Owners of small boats need a flanged seacock: a shut-off valve that is bolted inside the hull over a through-hull fitting and closes off the sea when a hose fails or is changed. It may sit untouched for a season in a wet, salty, oily bilge, and must then shut at once, in one move of the hand, without having been greased. The handle must show the state at a glance: along the hose when open, across it when shut. The installer must be able to choose whether it lies to the left or the right. Where a hand cannot reach, a 3/8 inch square extension must work it. Before frost, the owner must be able to drain water trapped inside. The boat's bonding wire ends in a ring terminal for a No. 10 screw.

We are a valve maker with machining, assembly and pressure testing. Foundries, forges, press shops, moulders, platers, rubber and spring makers and fastener stockists supply us.

| Need | Target or limit |
|---|---|
| Volume | 4,000 a year |
| Pressure, cold sea water | 27.6 bar in service, 41.4 bar shell test |
| Clear passage | at least 17 mm |
| Through-hull | 3/4-14 NPS male, at least 20 mm engaged |
| Hose tail | 3/4-14 NPT male |
| Mounting | three 8 mm bolts, equally spaced on an 84 mm circle |
| Flange face to outlet face | at most 95 mm |
| Projection toward the user, from the bore's centreline | at most 65 mm |
| Handle's sideways reach when shut, from the same line | at most 115 mm |
| Finger room between open handle and a 40 mm hose clip | at least 25 mm |
| Hand force to turn it afloat | at most 80 N |
| Handle direction, open and shut | within 5° |
| Side load at the outlet face (value from ABYC H-27) | 2,220 N for 30 s |
| Mass | at most 1.1 kg |

## Design

## What the boat does to the valve

Three loads matter.

- **A person falls against the hose tail.** 2,220 N at the outlet face bends the whole valve about its flange. This sizes the neck.
- **Pressure.** 41.4 bar on test sizes the thinnest wall round the closing element.
- **The hand.** 80 N at 90 mm from the pivot is 7.2 N m. This sizes the drive from handle to closing element.

## Closing the sea in one move

| Option | At the brief's limits | Verdict |
|---|---|---|
| Gate | 17 mm of lift on a 2.5 mm pitch is about 7 turns | Not one move; the handle shows nothing |
| Taper plug | A 17 mm port needs a plug over 24 mm across (17 × √2) before any sealing land | Small enough, but metal slides on metal and needs grease |
| Ball between soft seats | A quarter turn; the handle can follow the bore | Chosen |

The port is 19 mm. Each seat's face runs from 10.3 to 12 mm radius. The ball's drive slot must stay outside that band when shut, so its floor lies 12 mm from the centre. A 33 mm ball leaves 4.5 mm of slot depth on the axis. A 30 mm ball would leave 3 mm, and only about 0.7 mm of grip at the tang's chamfered corners.

The slot runs across the bore. When the valve is shut it lies along the flow, so pressure can slide the ball along the tang into the far seat.

## Where to split the body

The ball needs an opening. A joint below the ball chamber, about 49 mm under the outlet face, would carry 109 N m from the side load. A cap at the outlet end carries 2,220 N × 12.7 mm = 28 N m. The cap therefore goes on top, on an M36×1 thread, and flange, neck and chamber are one piece.

The neck is 33.5 mm across, over a thread 26.4 mm across. Its section modulus is 2,270 mm³. With a 72 mm lever down to the top of the flange blend, the stress is about 70 MPa. Cast phosphor bronze yields at about 130 MPa.

The chamber is 40 mm across. At the cap thread 2 mm of wall remains: 4.14 MPa × 18 mm / 2 mm = 37 MPa on test.

## A stem that cannot leave

A stem held only by its gland could come out if someone slackened the gland afloat. This one goes in from the chamber. Its 14 mm collar cannot pass the 10 mm bore, and beds on a PTFE washer. At 27.6 bar the thrust is 214 N, or 2.8 MPa on the washer.

Outside that, a PTFE packing 2.5 mm deep is squeezed by a gland nut, which has 1.5 mm of travel left for wear.

The stem is 37.3 mm long and the chamber's mouth is 35 mm across, so the stem enters thread first and tilted.

The inner tang is 4.88 mm thick in a 5 mm slot. At 7.2 N m each loaded half-flank takes 7,200 N mm / (2 × 3.1 mm) = 1,160 N, or about 48 MPa spread evenly over 24 mm²; the corners see more.

## Stops for either hand

The lever carries a tab, bent inward, that orbits the stem boss. When open, one edge of the tab touches the head of an M5 screw. After 90° the other edge meets the underside of a lug cast on the boss. The bar under the boss has two tapped holes. Moving the screw to the other hole mirrors the travel. Two fixed stops would settle the side at the factory.

## Fingers behind the handle

The lever sits 37.5 mm from the bore's centreline. A straight, covered strip would leave 37.5 − 1.4 − 20 = 16 mm behind it. A crank of 14.5 mm brings that to 30.6 mm. Lengthening the stem instead would make it harder to tilt in through the mouth.

A 9.7 mm square hole, 88 mm from the stem, takes the extension.

## Frost and the bonding wire

Two 1/8-27 NPT plugs open into the room round the ball, facing the ends of the shut ball's bore. Even run in to its head, a plug clears the ball by 0.5 mm. A No. 10-24 screw on the flange takes the bonding terminal.

## Making 4,000 a year

A body cut from bar would start as a 104 mm round of about 5.3 kg, heavier than several finished valves. Casting suits it.

| Piece | Material | Process | What that asks of the shape |
|---|---|---|---|
| Body | Phosphor bronze | Sand cast round one core, turned, milled, drilled | Parting through flow and stem axes; 1.5° draft; 1.5 mm stock on main faces |
| End cap | Phosphor bronze | Sand cast round a core, turned from both ends | Drafted hexagon; reliefs behind the threads |
| Ball | Phosphor bronze, nickel and chrome | Turned, bored, slotted, polished, plated | Broken port edges; slot open at both ends |
| Seats (2) | PTFE | Turned from tube | No feather edges |
| Stem | Phosphor bronze | Turned, threaded, milled | Flats and tang reachable from the side |
| Thrust washer, packing | PTFE | Turned from rod | Plain rings |
| Gland nut | Phosphor bronze | Turned from round bar, hexagon milled | Hexagon reachable from the side |
| Lever | 316 stainless, quarter-hard | Pierced, blanked, bent, tumbled, passivated | Inside bend radius of one thickness |
| Grip | Soft PVC | Moulded over the lever | 1.4 mm wall, thinning to 1 mm at the cuff; parting on the strip's middle |

The ball and gland nut are of phosphor bronze like the stem, though brass bar costs less and cuts faster. Brass can lose zinc in sea water. Plating would protect a brass ball only while unbroken, and bonding can't be relied on, as PTFE surrounds the ball and only loose metal contacts join it to the bonded body; the gland nut is bare. If either wasted away, the sea could come in.

Bought parts: bronze drain plugs, M8 high nut and spring washer, M5×8 stop screw with its spring washer, and the bonding screw.

## Order of assembly

1. Press the lower seat into the body.
2. Put the thrust washer on the stem, tilt the stem in through the mouth and push it out through its boss.
3. Fit packing and gland nut.
4. Turn the tang to shut and lower the ball onto it.
5. Press the upper seat into the cap; screw the cap to its shoulder with anaerobic sealant.
6. Fit drain plugs, bonding screw, stop screw and its washer.
7. Fit the lever with its grip, the spring washer and the nut. Pressure test, open and shut.

## Check against the brief

| Target | Verdict |
|---|---|
| 4,000 a year | 80 a week over 50 weeks, which suits every process; suppliers' capacity is still to be confirmed |
| 27.6 bar shut, 41.4 bar shell | Shell stress 37 MPa; tightness to be tested |
| Passage 17 mm | Met: 19 mm |
| Through-hull, 20 mm | Met: 26 mm of thread |
| Hose tail | Met: 14.3 mm of full thread, then a relief; a tail is wrench-tight at 14.05 mm |
| Bolts | Met: 9 mm holes on 84 mm |
| Height 95 mm | Met: 84.2 mm |
| Projection 65 mm | Met: 55.9 mm, over the grip |
| Reach 115 mm | Met: 103.4 mm, over the grip |
| Finger room 25 mm | Met: 30.6 mm |
| Hand force 80 N | To be tested: estimated at 25 N new, 59 N with each seat squeezed 0.05 mm more. The first pull after a season untouched in salt water isn't known, and needs its own test |
| Direction within 5° | 90° nominal; to be gauged, as 0.5 mm of casting error at the lug is 2.7° |
| Side load | 70 MPa in the neck; to be tested |
| Mass 1.1 kg | Estimated at 0.91 kg; to be weighed |
| Left or right, extension, bonding | Met: two holes for the stop screw; 9.7 mm hole for a 9.5 mm square; No. 10-24 screw |
| Draining | Met: about 4 mm of water stays on the chamber's floor, under 19 mm of air. Ice takes 9% more room, so it rises by 4 mm × 0.09 = 0.4 mm and presses on nothing above |

Weak spots that stay open:

- **Stop screw.** 80 N on the lever puts 690 N on its head, nearly 5 mm above the boss. If it works loose, that is about 500 MPa in its 4 mm core, and it bends. It must be kept tight, and must grow to M6 before release: in grade A4-70, which yields at 450 MPa, that would see about 340 MPa, as its head is taller.
- **Stem flats.** A pull of 150 N at 90 mm against a stuck ball presses them with about 640 MPa, even when evenly spread, if the lever nut is slack. That would bruise them. The nut's clamp must share the torque. Either a tightening torque is set and proven against 13.5 N m, or the stem's end needs broader flats.
- **Seats.** PTFE creeps, so the squeeze falls with time. About 0.07 mm too much squeeze would break the 80 N limit, so pocket depths must be gauged. The tolerances of pockets, ball and seats have yet to be added up, and tightness tried on seats that have crept.

design.py (build123d, millimetres) builds the pieces and their assembly, and ends with product, the parts list, where each made piece names the folder of its shop programs.

FILE: design.py
"""Flanged bronze seacock, 3/4 inch, full port. The flow runs along Z, the stem points to -Y."""
from functools import cache
from math import cos, radians, sin, sqrt, tan

from build123d import *


# Standard faces
PIPE_D, PIPE_PITCH = 26.67, 25.4 / 14  # 3/4-14: NPSM inlet for the through-hull, NPT outlet for the hose tail
INLET_D, INLET_BORE = 26.4, 24.6  # NPSM class 2B, major and minor diameter: its pitch diameter is 25.2
# ASME B1.20.1: the outlet's pitch diameter is 25.12 at the face; crests and roots end 0.1 short of the sharp V, at mid-tolerance
OUTLET_GAUGE_D, OUTLET_BORE, NPT_TAPER = 26.49, 23.75, 1 / 16  # 3/4-14 NPT, major and minor diameter at the face
DRAIN_GAUGE_D, DRAIN_BORE, DRAIN_PITCH = 10.24, 8.7, 25.4 / 27  # 1/8-27 NPT, major diameter at the face, and tap drill
PLUG_MAKE_UP = 6.9  # 1/8-27 NPT: a wrench-tight plug is so far in
# The NPT threads are cut on their taper, to gauge; ports and plugs are drawn plain, at the major diameter where the cut ends
OUTLET_D, DRAIN_D = 25.57, 9.55
BOND_D, BOND_PITCH = 4.83, 25.4 / 24  # No. 10-24 UNC
SQUARE, SQUARE_R = 9.7, 0.8  # takes a 3/8 inch square drive

# Castings
STOCK, DRAFT = 1.5, 1.5  # machining stock; degrees of draft
BLEND, CAST_EDGE, CROWN = 2, 1, 40  # radii: inside corners, outside edges, the ridge along the parting
SLOPE = tan(radians(DRAFT))
BREAK = 0.4  # chamfer on machined edges

# Ball and seats, heights from the ball's centre
PORT_D, BALL_D, BALL_LENGTH, BALL_Z = 19, 33, 26, 52
SLOT_W, SLOT_FLOOR = 5, 12  # shut, the slot's ends stay outside the seats' faces
SEAT_D, SEAT_BACK, POCKET_RIM, SEAT_PRESS = 28, 14.5, 12, 0.05
LIP_R, RIM_R, LAND_R, LIP_T, LIP_RELIEF = 10.3, 12, 12.5, 1, 0.4  # the seat stands on its outer land, and is hollow behind its face
SEAT_SQUEEZE, RIM_GAP = 0.1, 0.15  # the ball pushes each lip back so far; the face's rim stands clear of it

# Body
FLANGE_T, FLANGE_CORNER, BOLT_R, BOLT_D = 9.5, 10, 42, 9
NECK_D, NECK_BLEND, CHAMBER_D, CHAMBER_Z, SHOULDER_H, BODY_H = 33.5, 3, 40, 35.5, 3.5, 71.5
INLET_DEPTH, INLET_THREAD = 29, 26
CAP_THREAD_D, CAP_PITCH, MOUTH_THREAD = 36, 1, 10  # M36x1
FLOOR_D, BORE_CONE = 30, 4  # the chamber narrows to its floor, clear of the stop pin's holes
BORE_D = CAP_THREAD_D - CAP_PITCH
BOSS_D, BOSS_FACE, LUG_W, LUG_TOP, BOSS_BLEND = 19.5, 30, 29, 14.5, 1.8  # the lug's top from the stem's axis
PIN_D, PIN_PITCH, PIN_LENGTH, PIN_HEAD, PIN_KEY = 5, 0.8, 8, 8.5, 4  # ISO 4762 M5x8
PIN_WASHER_D, PIN_WASHER_BORE, PIN_WASHER_T = 8.8, 5.1, 1.6  # DIN 7980 M5 locks the pin and lifts its head to the tab
PIN_DROP, PIN_FACE, PIN_BOSS_D = 10.5, 23.5, 11.5
PIN_THREAD, PIN_DEPTH = 7.7, 9
DRAIN_Z, DRAIN_BOSS_D, DRAIN_FACE, DRAIN_EDGE = 48.5, 16.5, 26, 2
BOND_AT, BOND_SEAT = (-11, 27.5), 9
SPOT_D = 9  # shallow spot faces seat the stop pin and the bonding screw on the drafted skin

# End cap, heights from its shoulder
CAP_H, CAP_AF, CAP_TURN, COLLAR_D, COLLAR_H, COLLAR_TOP, COLLAR_SLANT = 12.7, 33, -5, 39.5, 3, 4, 4
SPIGOT, RELIEF_W, RELIEF_D = 8.5, 2, 34.5
# The outlet's full thread runs out into a relief: a hose tail is wrench-tight at 14.05, and one a turn small at 15.9
OUTLET_DEPTH, OUTLET_RELIEF_D = 16.3, 26
OUTLET_THREAD = OUTLET_DEPTH - RELIEF_W

# Along the stem, from the ball's centre
TANG_END, COLLAR_FROM, COLLAR_TO, THRUST_FACE, PACKING_FROM, PACKING_TO = 12.2, 16.8, 18.2, 19, 20.5, 23
STEM_BORE, STEM_COLLAR_D, RECESS_D, PLAY = 10, 14, 14.5, 0.06
STEM_D, TANG_T = STEM_BORE - PLAY, SLOT_W - 2 * PLAY
GLAND_D, GLAND_PITCH, GLAND_AF = 14, 1, 14  # M14x1
# From the packing. The boss has 5.5 of full thread and the gland uses 3.9, which leaves 1.5 to take up wear
GLAND_NOSE, GLAND_NECK, GLAND_HEX, GLAND_LENGTH, GLAND_NECK_D = 2.5, 7, 8.5, 12.5, 12.5
PACKING_D, PACKING_GRIP = GLAND_D - GLAND_PITCH, 0.04  # the packing's grip on the stem and under the gland
LEVER_AT, STEM_FLATS, STEM_THREAD, STEM_END = 37.5, 5.5, 9.5, 49.5
STEM_IN = (TANG_END + STEM_END) / 2  # from the middle of the chamber to its place
NUT_D, NUT_PITCH, NUT_AF, NUT_H = 8, 1.25, 13, 7.5  # ISO 4033 M8
WASHER_D, WASHER_BORE, WASHER_T, WASHER_GAP, WASHER_TURN = 14.8, 8.2, 2, 0.8, -130  # DIN 127 M8, pressed flat

# Lever: x runs from the stem's axis to the tip, z outward from the inner face
LEVER_T, LEVER_W, LEVER_LENGTH, TIP_R = 2.5, 19.5, 102, 7
BEND_R = LEVER_T
TAB_AT, TAB_LENGTH, TAB_CORNER = 11.75, 11, 0.8
CRANK_AT, CRANK_RISE, CRANK_ANGLE = 15, 14.5, 40
SQUARE_AT, KEY_PLAY = 88, 0.2
GRIP_T, GRIP_FROM, GRIP_EDGE, GRIP_HOLE_EDGE = 1.4, 5.5, 2, 1  # it starts this far up the crank
CUFF_LENGTH, CUFF_T = 5, 1  # the cuff thins to the least wall that a mould fills
PIN_X = (LEVER_W + PIN_HEAD) / 2  # the pin's head touches the edge of the tab

# Drain plug and bonding screw
PLUG_AF, PLUG_HEAD, PLUG_TURN = 12, 4, 12
BOND_AF, BOND_HEAD, BOND_TURN, BOND_DENT_D, BOND_DENT = 7.94, 2.8, -10, 6, 0.4
PLUG_LENGTH, BOND_LENGTH = 9, 6.35  # even run in to its head, a plug stays clear of the ball
PLUG_SEAT = DRAIN_FACE - PLUG_MAKE_UP + PLUG_LENGTH

STEM_AXIS = Plane((0, 0, BALL_Z), x_dir=(0, 0, 1), z_dir=(0, -1, 0))
DRAIN_AXES = [Plane((0, 0, DRAIN_Z), x_dir=(0, 0, 1), z_dir=(side, 0, 0)) for side in (-1, 1)]
PIN_AXES = [Plane((side * PIN_X, -PIN_FACE, BALL_Z - PIN_DROP), z_dir=(0, -1, 0)) for side in (1, -1)]
BOLTS = [(BOLT_R * sin(radians(a)), BOLT_R * cos(radians(a))) for a in (0, 120, 240)]
UP, DOWN = (Align.CENTER, Align.CENTER, Align.MIN), (Align.CENTER, Align.CENTER, Align.MAX)


def turned(profile, plane=Plane.XY):
    """The solid of revolution of a closed (radius, height) outline about the plane's normal."""
    with BuildPart() as solid:
        with BuildSketch(Plane.XZ):
            Polygon(*profile, align=None)
        revolve(axis=Axis.Z)
    return plane.location * solid.part


def corner_line(af):
    """(radius, drop) at both ends of the 30 degree chamfer on a hexagon's corners."""
    r, reach = af / 2 - 0.2, af / 8
    return [(r, 0), (r + reach, reach * tan(radians(30)))]


def corner_chamfer(af, z, way=1):
    """The ring that this chamfer takes off a hexagon that ends at z; way -1 for an underside."""
    (r, _), (outer, drop) = corner_line(af)
    return turned([(r, z), (outer, z), (outer, z - way * drop)])


def drafted(width, low, high):
    """A section that is thickest at the parting, x = 0, from low to high, and has draft to both sides."""
    x, lean = width / 2, width / 2 * SLOPE
    with BuildSketch() as section:
        Polygon((-x, low + lean), (0, low), (x, low + lean), (x, high - lean), (0, high), (-x, high - lean), align=None)
        fillet(section.vertices().filter_by_position(Axis.X, -1, 1), CROWN)
    return section.sketch


def flange_casting():
    reach = BOLT_R + 2 * FLANGE_CORNER
    x, y = reach * sin(radians(120)), reach * cos(radians(120))
    lean = x * SLOPE
    with BuildPart() as flange:
        with BuildSketch() as outline:
            Polygon((0, reach), (-x, y + lean / 3), (0, y - lean * 2 / 3), (x, y + lean / 3), align=None)
            fillet(outline.vertices(), FLANGE_CORNER)
        extrude(amount=2 * FLANGE_T, both=True)
        with BuildSketch(Plane.XZ):
            add(drafted(2 * x, -STOCK - lean, FLANGE_T))
        extrude(amount=reach, both=True, mode=Mode.INTERSECT)
        top = flange.edges().filter_by_position(Axis.Z, FLANGE_T - lean, FLANGE_T)
        fillet([edge for edge in top if edge.bounding_box().size.X > 0.1], CAST_EDGE)
    return flange.part


def pin_bar_casting():
    """The bar under the stem boss; its round ends take the stop pin."""
    r = PIN_BOSS_D / 2
    with BuildPart() as bar:
        with BuildSketch(Plane.XZ.shift_origin((0, 0, BALL_Z - PIN_DROP))) as outline:
            with BuildLine():
                end = CenterArc((PIN_X, 0), r, DRAFT - 90, 180 - 2 * DRAFT)
                other = CenterArc((-PIN_X, 0), r, DRAFT + 90, 180 - 2 * DRAFT)
                ridge = r / cos(radians(DRAFT)) + PIN_X * SLOPE
                FilletPolyline(end @ 1, (0, ridge), other @ 0, radius=CROWN)
                FilletPolyline(other @ 1, (0, -ridge), end @ 0, radius=CROWN)
            make_face()
        extrude(amount=BOSS_FACE)
        with BuildSketch():
            add(drafted(2 * CHAMBER_D, -PIN_FACE - (PIN_X + r) * SLOPE, PIN_FACE))
        extrude(amount=BODY_H, mode=Mode.INTERSECT)
        front = bar.edges().filter_by_position(Axis.Y, -BOSS_FACE, 1 - PIN_FACE)
        fillet([edge for edge in front if edge.bounding_box().size.X > 0.1], CAST_EDGE)
    return bar.part


def stem_boss_casting():
    """The stem boss, and the lug on it whose underside stops the lever's tab when the valve is shut."""
    underside = LEVER_W / 2 - (TAB_AT - LEVER_T / 2) * SLOPE
    with BuildPart() as boss:
        with BuildSketch(Plane.XZ.shift_origin((0, 0, BALL_Z))) as outline:
            add(drafted(LUG_W, underside, LUG_TOP))
            fillet(outline.vertices().filter_by(lambda v: abs(v.X) > BOSS_D / 2), CAST_EDGE)
            Circle(BOSS_D / 2)
            fillet(outline.vertices().sort_by_distance((0, 0, 0))[:2], BLEND)
        extrude(amount=BOSS_FACE + 2 * STOCK)
        with BuildSketch():
            add(drafted(2 * LUG_W, -BOSS_FACE - STOCK, BOSS_FACE))
        extrude(amount=BODY_H, mode=Mode.INTERSECT)
    return boss.part


@cache
def body_casting():
    """The body as the pattern shows it: solid, parted at x = 0, with stock on the faces that are machined."""
    with BuildPart() as head:
        add(stem_boss_casting())
        add(pin_bar_casting())
        fillet(head.edges(Select.NEW), BLEND)
    with BuildPart() as drain:
        with Locations((0, 0, DRAIN_FACE)):
            Cone(DRAIN_BOSS_D / 2 + DRAIN_FACE / 2 * SLOPE, DRAIN_BOSS_D / 2, DRAIN_FACE / 2, align=DOWN)
        fillet(drain.edges().sort_by(Axis.Z)[-1], DRAIN_EDGE)
    with BuildPart() as casting:
        with BuildSketch(Plane.YZ) as wall:
            top, low = BODY_H + STOCK, CHAMBER_Z - SHOULDER_H
            Polygon((0, 1), (NECK_D / 2, 1), (NECK_D / 2, low), (CHAMBER_D / 2, CHAMBER_Z), (CHAMBER_D / 2, top), (0, top + 1), align=None)
            fillet(wall.vertices().filter_by_position(Axis.Y, low, CHAMBER_Z), NECK_BLEND)
        revolve(axis=Axis.Z)
        add(flange_casting())
        fillet(casting.edges(Select.NEW), NECK_BLEND)
        for axis in DRAIN_AXES:
            add(axis.location * drain.part)
            fillet(casting.edges(Select.NEW), BLEND)
        add(head.part)
        fillet(casting.edges(Select.NEW), BOSS_BLEND)
    return casting.part


def pipe_port(major, length, run_out, depth):
    """(radius, depth) outline of a 3/4 inch pipe thread: countersink, thread, run-out and the step to the port."""
    mouth, r = PIPE_D / 2 + BREAK, major / 2
    return [(mouth, 0), (r, mouth - r), (r, length), (run_out / 2, length), (run_out / 2, depth), (PORT_D / 2, depth)]


def make_body():
    floor, rim, pocket, bore = BALL_Z - SEAT_BACK, BALL_Z - POCKET_RIM, SEAT_D / 2, BORE_D / 2
    mouth, thread_end = CAP_THREAD_D / 2, BODY_H - MOUTH_THREAD
    with BuildPart() as body:
        add(body_casting())
        # Machined faces
        split(bisect_by=Plane.XY)
        split(bisect_by=Plane.XY.offset(BODY_H), keep=Keep.BOTTOM)
        chamfer(body.faces().sort_by(Axis.Z)[-1].edges(), BREAK)
        with Locations(STEM_AXIS.offset(BOSS_FACE)):
            Cylinder(LUG_W * 0.75, 2 * STOCK, align=UP, mode=Mode.SUBTRACT)
        # Inlet, port, seat pocket, ball chamber and cap thread
        add(turned([(0, 0), *pipe_port(INLET_D, INLET_THREAD, INLET_BORE, INLET_DEPTH), (PORT_D / 2, floor), (pocket, floor), (pocket, rim - BREAK),
                    (pocket + BREAK, rim), (FLOOR_D / 2, rim), (bore, rim + BORE_CONE), (bore, thread_end), (mouth, thread_end), (mouth, BODY_H),
                    (0, BODY_H)]), mode=Mode.SUBTRACT)
        # Thrust face, stem bore, packing box and gland thread
        add(turned([(0, TANG_END), (RECESS_D / 2, TANG_END), (RECESS_D / 2, THRUST_FACE), (STEM_BORE / 2, THRUST_FACE), (STEM_BORE / 2, PACKING_FROM),
                    (PACKING_D / 2, PACKING_FROM), (PACKING_D / 2, PACKING_TO), (GLAND_D / 2, PACKING_TO), (GLAND_D / 2, BOSS_FACE), (0, BOSS_FACE)],
                   STEM_AXIS), mode=Mode.SUBTRACT)
        # Two places for the stop pin
        for axis in PIN_AXES:
            tap_r = (PIN_D - PIN_PITCH) / 2
            add(turned([(0, 1), (SPOT_D / 2, 1), (SPOT_D / 2, 0), (PIN_D / 2, 0), (PIN_D / 2, -PIN_THREAD), (tap_r, -PIN_THREAD),
                        (tap_r, -PIN_DEPTH), (0, -PIN_DEPTH - tap_r * tan(radians(20)))], axis), mode=Mode.SUBTRACT)
        # Drains
        with Locations(*[axis.offset(DRAIN_FACE) for axis in DRAIN_AXES]):
            CounterSinkHole(DRAIN_D / 2, DRAIN_GAUGE_D / 2 + BREAK, DRAIN_FACE / 2, 90)
        # Bolt holes and the bonding screw's seat
        with Locations(*[(x, y, FLANGE_T - abs(x) * SLOPE) for x, y in BOLTS]):
            CounterSinkHole(BOLT_D / 2, BOLT_D / 2 + BREAK, FLANGE_T, 90)
        with Locations((*BOND_AT, FLANGE_T)):
            CounterBoreHole(BOND_D / 2, SPOT_D / 2, FLANGE_T - BOND_SEAT, FLANGE_T)
    return body.part


@cache
def cap_casting():
    """The cap as the pattern shows it: solid, parted at the shoulder, with stock on both ends."""
    r, end = COLLAR_D / 2, -SPIGOT - STOCK
    with BuildPart() as casting:
        with BuildSketch(Plane.XZ) as collar:
            Polygon((0, end), (r + end * SLOPE, end), (r, 0), (r - COLLAR_H * SLOPE, COLLAR_H), (r - COLLAR_SLANT, COLLAR_TOP), (0, COLLAR_TOP), align=None)
            fillet(collar.vertices().filter_by_position(Axis.Y, COLLAR_H - 0.1, COLLAR_H + 0.1), CAST_EDGE)
        revolve(axis=Axis.Z)
        with BuildSketch(Plane.XY.offset(CAP_H + STOCK)) as hexagon:
            RegularPolygon(CAP_AF / 2, 6, major_radius=False)
            fillet(hexagon.vertices(), CAST_EDGE / 2)
        extrude(amount=1 - CAP_H - STOCK, taper=-1)
        fillet(casting.edges(Select.NEW), CAST_EDGE)
    return casting.part


def make_cap():
    floor, rim = BALL_Z + SEAT_BACK - BODY_H, BALL_Z + POCKET_RIM - BODY_H
    r, relief, pocket = CAP_THREAD_D / 2, RELIEF_D / 2, SEAT_D / 2
    with BuildPart() as cap:
        add(cap_casting())
        split(bisect_by=Plane.XY.offset(CAP_H), keep=Keep.BOTTOM)
        split(bisect_by=Plane.XY)
        add(corner_chamfer(CAP_AF, CAP_H), mode=Mode.SUBTRACT)
        # Threaded spigot with its relief
        add(turned([(0, 0), (relief, 0), (relief, -RELIEF_W), (r, -RELIEF_W), (r, r - relief - SPIGOT), (relief, -SPIGOT), (0, -SPIGOT)]))
        # Outlet, port and seat pocket
        outlet = pipe_port(OUTLET_D, OUTLET_THREAD, OUTLET_RELIEF_D, OUTLET_DEPTH)
        add(turned([(0, CAP_H), *[(x, CAP_H - depth) for x, depth in outlet], (PORT_D / 2, floor), (pocket, floor),
                    (pocket, rim), (pocket + rim + SPIGOT, -SPIGOT), (0, -SPIGOT)]), mode=Mode.SUBTRACT)
    return cap.part


def make_ball():
    with BuildPart() as ball:
        Sphere(BALL_D / 2)
        r, end = PORT_D / 2, BALL_LENGTH / 2
        add(turned([(r, BREAK - end), (r + BREAK, -end), (BALL_D, -end), (BALL_D, end), (r + BREAK, end), (r, end - BREAK)]), mode=Mode.INTERSECT)
        # The slot lies across the bore, so that the shut ball can float into its seat
        with Locations((0, -SLOT_FLOOR, 0)):
            Box(BALL_D, BALL_D, SLOT_W, align=(Align.CENTER, Align.MAX, Align.CENTER), mode=Mode.SUBTRACT)
    return ball.part


def seat_face():
    """(radius, height over the back) where the free seat's spherical face begins and ends: at its rim, and at its lip."""
    ball = BALL_D / 2
    return [(r, SEAT_BACK - sqrt(ball**2 - r**2) + proud) for r, proud in ((RIM_R, -RIM_GAP), (LIP_R, SEAT_SQUEEZE))]


def make_seat():
    """Drawn free. The ball tilts the whole ring about its land, like a disc spring; under pressure the whole face bears."""
    r, port, (rim, lip) = (SEAT_D + SEAT_PRESS) / 2, PORT_D / 2, seat_face()
    with BuildPart() as seat:
        with BuildSketch(Plane.XZ):
            with BuildLine():
                Polyline(lip, (port, LIP_T), (port, LIP_RELIEF), (LAND_R, 0), (r - BREAK, 0), (r, BREAK), (r, rim[1]), rim)
                RadiusArc(rim, lip, BALL_D / 2)
            make_face()
        revolve(axis=Axis.Z)
    return seat.part


def stem_outline():
    """(radius, distance from the ball's centre) of the turned stem, from the tang to the threaded end."""
    collar, shank, thread = STEM_COLLAR_D / 2, STEM_D / 2, NUT_D / 2
    return [(collar - BREAK, TANG_END), (collar, TANG_END + BREAK), (collar, COLLAR_TO),
            (shank, COLLAR_TO), (shank, LEVER_AT - 0.5), (shank - 0.2, LEVER_AT), (thread, LEVER_AT), (thread, STEM_END - 0.8), (thread - 0.8, STEM_END)]


def make_stem():
    with BuildPart() as stem:
        add(turned([(0, TANG_END), *stem_outline(), (0, STEM_END)]))
        with BuildSketch(Plane.XY.offset(TANG_END)):
            Circle(STEM_COLLAR_D)
            Rectangle(TANG_T, 2 * STEM_COLLAR_D, mode=Mode.SUBTRACT)
        extrude(amount=COLLAR_FROM - TANG_END, mode=Mode.SUBTRACT)
        with BuildSketch(Plane.XY.offset(LEVER_AT)):
            Circle(NUT_D)
            Rectangle(2 * NUT_D, STEM_FLATS, mode=Mode.SUBTRACT)
        extrude(amount=STEM_END - LEVER_AT, mode=Mode.SUBTRACT)
    return stem.part


def ring(outside, bore, thickness):
    with BuildPart() as part:
        with BuildSketch():
            Circle(outside / 2)
            Circle(bore / 2, mode=Mode.SUBTRACT)
        extrude(amount=thickness)
    return part.part


def make_thrust_washer():
    return ring(STEM_COLLAR_D, STEM_BORE, THRUST_FACE - COLLAR_TO)


def make_packing():
    """It slides into its box and fills it, so the gland's push spreads it against stem and wall."""
    return ring(PACKING_D, STEM_D - PACKING_GRIP, PACKING_TO - PACKING_FROM + PACKING_GRIP)


def make_gland():
    r, nose, neck = GLAND_D / 2, PACKING_D / 2 - 0.1, GLAND_NECK_D / 2
    with BuildPart() as gland:
        with BuildSketch(Plane.XY.offset(GLAND_HEX)):
            RegularPolygon(GLAND_AF / 2, 6, major_radius=False)
        extrude(amount=GLAND_LENGTH - GLAND_HEX)
        add([corner_chamfer(GLAND_AF, GLAND_LENGTH), corner_chamfer(GLAND_AF, GLAND_HEX, -1)], mode=Mode.SUBTRACT)
        add(turned([(0, 0), (nose, 0), (nose, GLAND_NOSE), (r, GLAND_NOSE + r - nose), (r, GLAND_NECK), (neck, GLAND_NECK), (neck, GLAND_HEX), (0, GLAND_HEX)]))
        Hole(STEM_BORE / 2)
    return gland.part


def make_plug():
    r, tip = DRAIN_D / 2, DRAIN_BORE / 2
    with BuildPart() as plug:
        with BuildSketch():
            RegularPolygon(PLUG_AF / 2, 6, major_radius=False)
        extrude(amount=PLUG_HEAD)
        add(corner_chamfer(PLUG_AF, PLUG_HEAD), mode=Mode.SUBTRACT)
        add(turned([(0, 0), (r, 0), (r, r - tip - PLUG_LENGTH), (tip, -PLUG_LENGTH), (0, -PLUG_LENGTH)]))
    return plug.part


def lever_line(end):
    """The corners (x, z) of the middle of the strip, from the tab's tip to x = end."""
    z, run = LEVER_T / 2, CRANK_RISE / tan(radians(CRANK_ANGLE))
    return [(-TAB_AT, -TAB_LENGTH), (-TAB_AT, z), (CRANK_AT, z), (CRANK_AT + run, z + CRANK_RISE), (end, z + CRANK_RISE)]


def strip(line, thickness, width, tip_r):
    """A strip bent along a line of (x, z) corners, its tip rounded."""
    with BuildPart() as bent:
        with BuildSketch(Plane.XZ):
            with BuildLine():
                FilletPolyline(*line, radius=BEND_R + LEVER_T / 2)
            trace(line_width=thickness)
        extrude(amount=width / 2, both=True)
        fillet(bent.edges().filter_by(Axis.Z).group_by(Axis.X)[-1], tip_r)
    return bent.part

def square_hole():
    with BuildPart() as hole:
        with BuildSketch(), Locations((SQUARE_AT, 0)):
            RectangleRounded(SQUARE, SQUARE, SQUARE_R)
        extrude(amount=2 * CRANK_RISE)
    return hole.part


@cache
def make_lever():
    with BuildPart() as lever:
        add(strip(lever_line(LEVER_LENGTH), LEVER_T, LEVER_W, TIP_R))
        fillet(lever.edges().filter_by(Axis.X).group_by(Axis.Z)[0], TAB_CORNER)
        with BuildSketch():
            Circle((NUT_D + KEY_PLAY) / 2)
            Rectangle(2 * NUT_D, STEM_FLATS + KEY_PLAY, mode=Mode.INTERSECT)
        extrude(amount=LEVER_T, mode=Mode.SUBTRACT)
        add(square_hole(), mode=Mode.SUBTRACT)
    return lever.part


def grip_outside():
    a = radians(CRANK_ANGLE)
    start = Plane((CRANK_AT, 0, LEVER_T / 2), x_dir=(0, 1, 0), z_dir=(cos(a), 0, sin(a))).offset(GRIP_FROM)
    full = start.offset(CUFF_LENGTH).origin
    with BuildPart() as grip:
        add(strip([(full.X, full.Z), *lever_line(LEVER_LENGTH + GRIP_T)[3:]], LEVER_T + 2 * GRIP_T, LEVER_W + 2 * GRIP_T, TIP_R + GRIP_T))
        cuff = grip.faces().sort_by_distance(full)[0]
        sides = [face for face in grip.faces() if abs(face.normal_at().Y) > 0.1 or abs(face.normal_at().X) > 0.99]
        rims = {edge for face in sides for edge in face.edges() if edge not in cuff.edges()}
        fillet([edge for edge in rims if abs((edge % 0.5).Z) < 0.99], GRIP_EDGE)
        with BuildSketch(start):
            RectangleRounded(LEVER_W + 2 * CUFF_T, LEVER_T + 2 * CUFF_T, CUFF_T)
        with BuildSketch(start.offset(CUFF_LENGTH)):
            RectangleRounded(LEVER_W + 2 * GRIP_T, LEVER_T + 2 * GRIP_T, GRIP_EDGE)
        loft()
        split(bisect_by=Plane(start.origin, z_dir=(1, 0, -0.2)))  # the cuff runs out on the outer face
        add(square_hole(), mode=Mode.SUBTRACT)
        fillet(grip.edges(Select.LAST).filter_by(Plane.XY), GRIP_HOLE_EDGE)
    return grip.part


def make_grip():
    with BuildPart() as grip:
        add(grip_outside())
        add(make_lever(), mode=Mode.SUBTRACT)
    return grip.part


def hexagon(af, height):
    with BuildPart() as head:
        with BuildSketch():
            RegularPolygon(af / 2, 6, major_radius=False)
        extrude(amount=height)
        add([corner_chamfer(af, height), corner_chamfer(af, 0, -1)], mode=Mode.SUBTRACT)
    return head.part


def make_nut():
    with BuildPart() as nut:
        add(hexagon(NUT_AF, NUT_H))
        with Locations((0, 0, NUT_H)):
            CounterSinkHole(NUT_D / 2, NUT_D / 2 + BREAK, NUT_H, 120)
    return nut.part


def split_washer(outside, bore, thickness):
    with BuildPart() as washer:
        add(ring(outside, bore, thickness))
        fillet(washer.edges().filter_by(GeomType.CIRCLE), thickness / 5)
        Box(outside, WASHER_GAP, thickness, align=(Align.MIN, Align.CENTER, Align.MIN), mode=Mode.SUBTRACT)
    return washer.part


def make_spring_washer():
    return split_washer(WASHER_D, WASHER_BORE, WASHER_T)


def make_pin_washer():
    return split_washer(PIN_WASHER_D, PIN_WASHER_BORE, PIN_WASHER_T)


def make_stop_pin():
    with BuildPart() as pin:
        Cylinder(PIN_HEAD / 2, PIN_D, align=UP)
        Cylinder(PIN_D / 2, PIN_LENGTH, align=DOWN)
        chamfer(pin.edges().filter_by(GeomType.CIRCLE).sort_by(Axis.Z)[-1], BREAK)
        with BuildSketch(Plane.XY.offset(PIN_D)):
            RegularPolygon(PIN_KEY / 2, 6, major_radius=False)
        extrude(amount=-PIN_D * 0.55, mode=Mode.SUBTRACT)
    return pin.part


def make_bonding_screw():
    with BuildPart() as screw:
        add(hexagon(BOND_AF, BOND_HEAD))
        Cylinder(BOND_D / 2, BOND_LENGTH, align=DOWN)
        with Locations((0, 0, BOND_HEAD)):
            Cone(BOND_DENT_D / 2 - 2 * BOND_DENT, BOND_DENT_D / 2, BOND_DENT, align=DOWN, mode=Mode.SUBTRACT)
    return screw.part


def on_stem(distance, turn=0):
    return STEM_AXIS.location * Location((0, 0, distance), (0, 0, turn))


def thread(male, d, pitch, start, end):
    return {"male": male, "d": d, "pitch": pitch, "from": list(start), "to": list(end)}


if __name__ == "__main__":
    seat, plug = make_seat(), make_plug()
    assembly = Compound(children=[
        Location() * make_body(),  # Body-1
        Location((0, 0, BODY_H), (0, 0, CAP_TURN)) * make_cap(),  # End cap-1
        Location((0, 0, BALL_Z)) * make_ball(),  # Ball-1
        Location((0, 0, BALL_Z - SEAT_BACK)) * seat,  # Seat-1
        Location((0, 0, BALL_Z + SEAT_BACK), (180, 0, 0)) * seat,  # Seat-2
        on_stem(0) * make_stem(),  # Stem-1
        on_stem(COLLAR_TO) * make_thrust_washer(),  # Thrust washer-1
        on_stem(PACKING_FROM) * make_packing(),  # Packing-1
        on_stem(PACKING_TO) * make_gland(),  # Gland nut-1
        on_stem(LEVER_AT) * make_lever(),  # Lever-1
        on_stem(LEVER_AT) * make_grip(),  # Grip-1
        on_stem(LEVER_AT + LEVER_T, WASHER_TURN) * make_spring_washer(),  # Spring washer-1
        on_stem(LEVER_AT + LEVER_T + WASHER_T) * make_nut(),  # Lever nut-1
        PIN_AXES[0].location * make_pin_washer(),  # Pin washer-1
        PIN_AXES[0].offset(PIN_WASHER_T).location * make_stop_pin(),  # Stop pin-1
        *[axis.location * Location((0, 0, PLUG_SEAT), (0, 0, PLUG_TURN)) * plug for axis in DRAIN_AXES],  # Drain plug
        Location((*BOND_AT, BOND_SEAT), (0, 0, BOND_TURN)) * make_bonding_screw(),  # Bonding screw-1
    ])

    BRONZE = "phosphor bronze"
    product = {
        "name": "Flanged bronze seacock, 3/4 inch",
        "yearly": 4000,
        "pieces": {
            "Body": {"folder": "body", "material": BRONZE, "finish": "bronze", "threads": [
                thread(False, INLET_D, PIPE_PITCH, (0, 0, 0), (0, 0, INLET_THREAD)),
                thread(False, CAP_THREAD_D, CAP_PITCH, (0, 0, BODY_H), (0, 0, BODY_H - MOUTH_THREAD)),
                thread(False, GLAND_D, GLAND_PITCH, STEM_AXIS.offset(BOSS_FACE).origin, STEM_AXIS.offset(PACKING_TO).origin),
                thread(False, BOND_D, BOND_PITCH, (*BOND_AT, BOND_SEAT), (*BOND_AT, 0)),
                *[thread(False, PIN_D, PIN_PITCH, axis.origin, axis.offset(-PIN_THREAD).origin) for axis in PIN_AXES],
                *[thread(False, DRAIN_D, DRAIN_PITCH, axis.offset(DRAIN_FACE).origin, axis.offset(BORE_D / 2).origin) for axis in DRAIN_AXES]]},
            "End cap": {"folder": "end_cap", "material": BRONZE, "finish": "bronze", "threads": [
                thread(True, CAP_THREAD_D, CAP_PITCH, (0, 0, -SPIGOT), (0, 0, -RELIEF_W)),
                thread(False, OUTLET_D, PIPE_PITCH, (0, 0, CAP_H), (0, 0, CAP_H - OUTLET_THREAD))]},
            "Ball": {"folder": "ball", "material": BRONZE, "finish": "chrome"},
            "Seat": {"folder": "seat", "material": "PTFE", "finish": "white plastic"},
            "Stem": {"folder": "stem", "material": BRONZE, "finish": "brass", "threads": [
                thread(True, NUT_D, NUT_PITCH, (0, 0, STEM_END), (0, 0, STEM_END - STEM_THREAD))]},
            "Thrust washer": {"folder": "thrust_washer", "material": "PTFE", "finish": "white plastic"},
            "Packing": {"folder": "packing", "material": "PTFE", "finish": "white plastic"},
            "Gland nut": {"folder": "gland_nut", "material": BRONZE, "finish": "brass", "threads": [
                thread(True, GLAND_D, GLAND_PITCH, (0, 0, GLAND_NOSE), (0, 0, GLAND_NECK))]},
            "Lever": {"folder": "lever", "material": "stainless steel 316", "finish": "stainless steel"},  # quarter-hard strip
            "Grip": {"folder": "grip", "material": "PVC", "finish": "#e3d386 plastic"},  # soft, plasticised vinyl
            "Drain plug": {"bought": "bronze pipe plug 1/8-27 NPT, hexagon head", "material": BRONZE, "finish": "brass", "grams": 10.5, "threads": [
                thread(True, DRAIN_D, DRAIN_PITCH, (0, 0, -PLUG_LENGTH), (0, 0, 0))]},
            "Spring washer": {"bought": "split spring washer DIN 127 M8, stainless A2", "material": "stainless steel 304", "finish": "stainless steel", "grams": 1.8},
            "Lever nut": {"bought": "high hexagon nut ISO 4033 M8, stainless A2-70", "material": "stainless steel 304", "finish": "stainless steel", "grams": 6, "threads": [
                thread(False, NUT_D, NUT_PITCH, (0, 0, 0), (0, 0, NUT_H))]},
            "Pin washer": {"bought": "split spring washer DIN 7980 M5, stainless A4", "material": "stainless steel 316", "finish": "stainless steel", "grams": 0.5},
            "Stop pin": {"bought": "ISO4762 M5x8", "material": "stainless steel 316", "finish": "stainless steel"},
            "Bonding screw": {"bought": "brass hexagon head screw No. 10-24 x 1/4", "material": "brass C260", "finish": "brass", "grams": 2.2, "threads": [
                thread(True, BOND_D, BOND_PITCH, (0, 0, 0), (0, 0, -BOND_LENGTH))]},
        },
        # The ball turns with the stem but is not fast to it: shut, it floats along the tang into a seat
        "bodies": {"frame": ["Body-1"], "rotor": ["Ball-1", "Stem-1", "Lever-1", "Grip-1", "Spring washer-1", "Lever nut-1"]},
        "joins": [["Seat-1", "Body-1", "press"], ["Seat-2", "End cap-1", "press"], ["Grip-1", "Lever-1", "overmould"],
                  ["End cap-1", "Body-1", "glue"]],  # the thread holds the cap; the glue is anaerobic sealant that seals and locks it
        # With the stop pin in its other hole the range is 0 to -90; both seats and the packing hold the setting
        "joints": [{"name": "shut", "type": "hinge", "on": "frame", "moves": "rotor", "at": [0, 0, BALL_Z], "axis": [0, 1, 0], "range": [0, 90],
                    "holds_by": ["Seat-1", "Ball-1"]}],
        "stops": [{"joint": "shut", "at": 0, "between": ["Lever-1", "Stop pin-1"]}, {"joint": "shut", "at": 90, "between": ["Lever-1", "Body-1"]}],
        "order": [
            {"put": ["Body-1"]},
            {"put": ["Seat-1"], "from": [0, 0, 1], "travel": 40},
            {"group": "stem", "steps": [{"put": ["Stem-1"]}, {"put": ["Thrust washer-1"], "from": [0, -1, 0], "travel": 35}]},
            # The stem is longer than the chamber is wide: it goes down thread first, tilted 50 degrees, and levels as it enters its hole
            {"put": ["@stem"], "path": [[0, STEM_IN, 0], [0, 0, 30]]},
            {"put": ["Packing-1"], "from": [0, -1, 0], "travel": 30},
            {"put": ["Gland nut-1"], "from": [0, -1, 0], "travel": 30},
            # The stem is turned to shut, the ball slides down onto the tang, and both are turned open together
            {"put": ["Ball-1"], "turn": {"at": [0, 0, BALL_Z], "axis": [0, 1, 0], "angle": 90}, "from": [0, 0, 1], "travel": 40},
            {"group": "cap", "steps": [{"put": ["End cap-1"]}, {"put": ["Seat-2"], "from": [0, 0, -1], "travel": 15}]},
            {"put": ["@cap"], "from": [0, 0, 1], "travel": 20},
            # The plugs seal on their taper, with sealing tape that is not drawn
            {"put": ["Drain plug-1"], "from": [-1, 0, 0], "travel": 15},
            {"put": ["Drain plug-2"], "from": [1, 0, 0], "travel": 15},
            {"put": ["Bonding screw-1"], "from": [0, 0, 1], "travel": 15},
            {"put": ["Pin washer-1"], "from": [0, -1, 0], "travel": 15},
            {"put": ["Stop pin-1"], "from": [0, -1, 0], "travel": 20},
            # The grip is moulded on the lever, and does not slide on
            {"group": "lever", "steps": [{"put": ["Lever-1"]}, {"put": ["Grip-1"], "from": [0, 0, 1], "travel": 90}]},
            {"put": ["@lever"], "from": [0, -1, 0], "travel": 30},
            {"put": ["Spring washer-1"], "from": [0, -1, 0], "travel": 15},
            {"put": ["Lever nut-1"], "from": [0, -1, 0], "travel": 15},
        ],
        "show": [{"move": {"shut": 90}, "seconds": 2}, {"move": {"shut": 90}, "seconds": 1}, {"move": {"shut": 0}, "seconds": 2}, {"move": {"shut": 0}, "seconds": 1}],
        "mounted": ["Body-1"],
        "stands": False,
        "spec": {
            "mates": [["Body-1", "NPS 3/4"], ["End cap-1", "NPT 3/4"], ["Body-1", f"PCD {2 * BOLT_R}"]],
            "flows": [{"of": "sea water", "bar": 27.6, "in": [0, 0, 2], "out": [0, 0, BODY_H + CAP_H - 2], "open": {"shut": 0}, "shut": {"shut": 90}, "bore": PORT_D}],
            "loads": [{"in": "Body-1", "bar": 27.6}, {"joint": "shut", "newtons": 150},
                      {"on": "End cap-1", "newtons": 2220, "way": [1, 0, 0], "at": [0, 0, BODY_H + CAP_H]}],
        },
    }
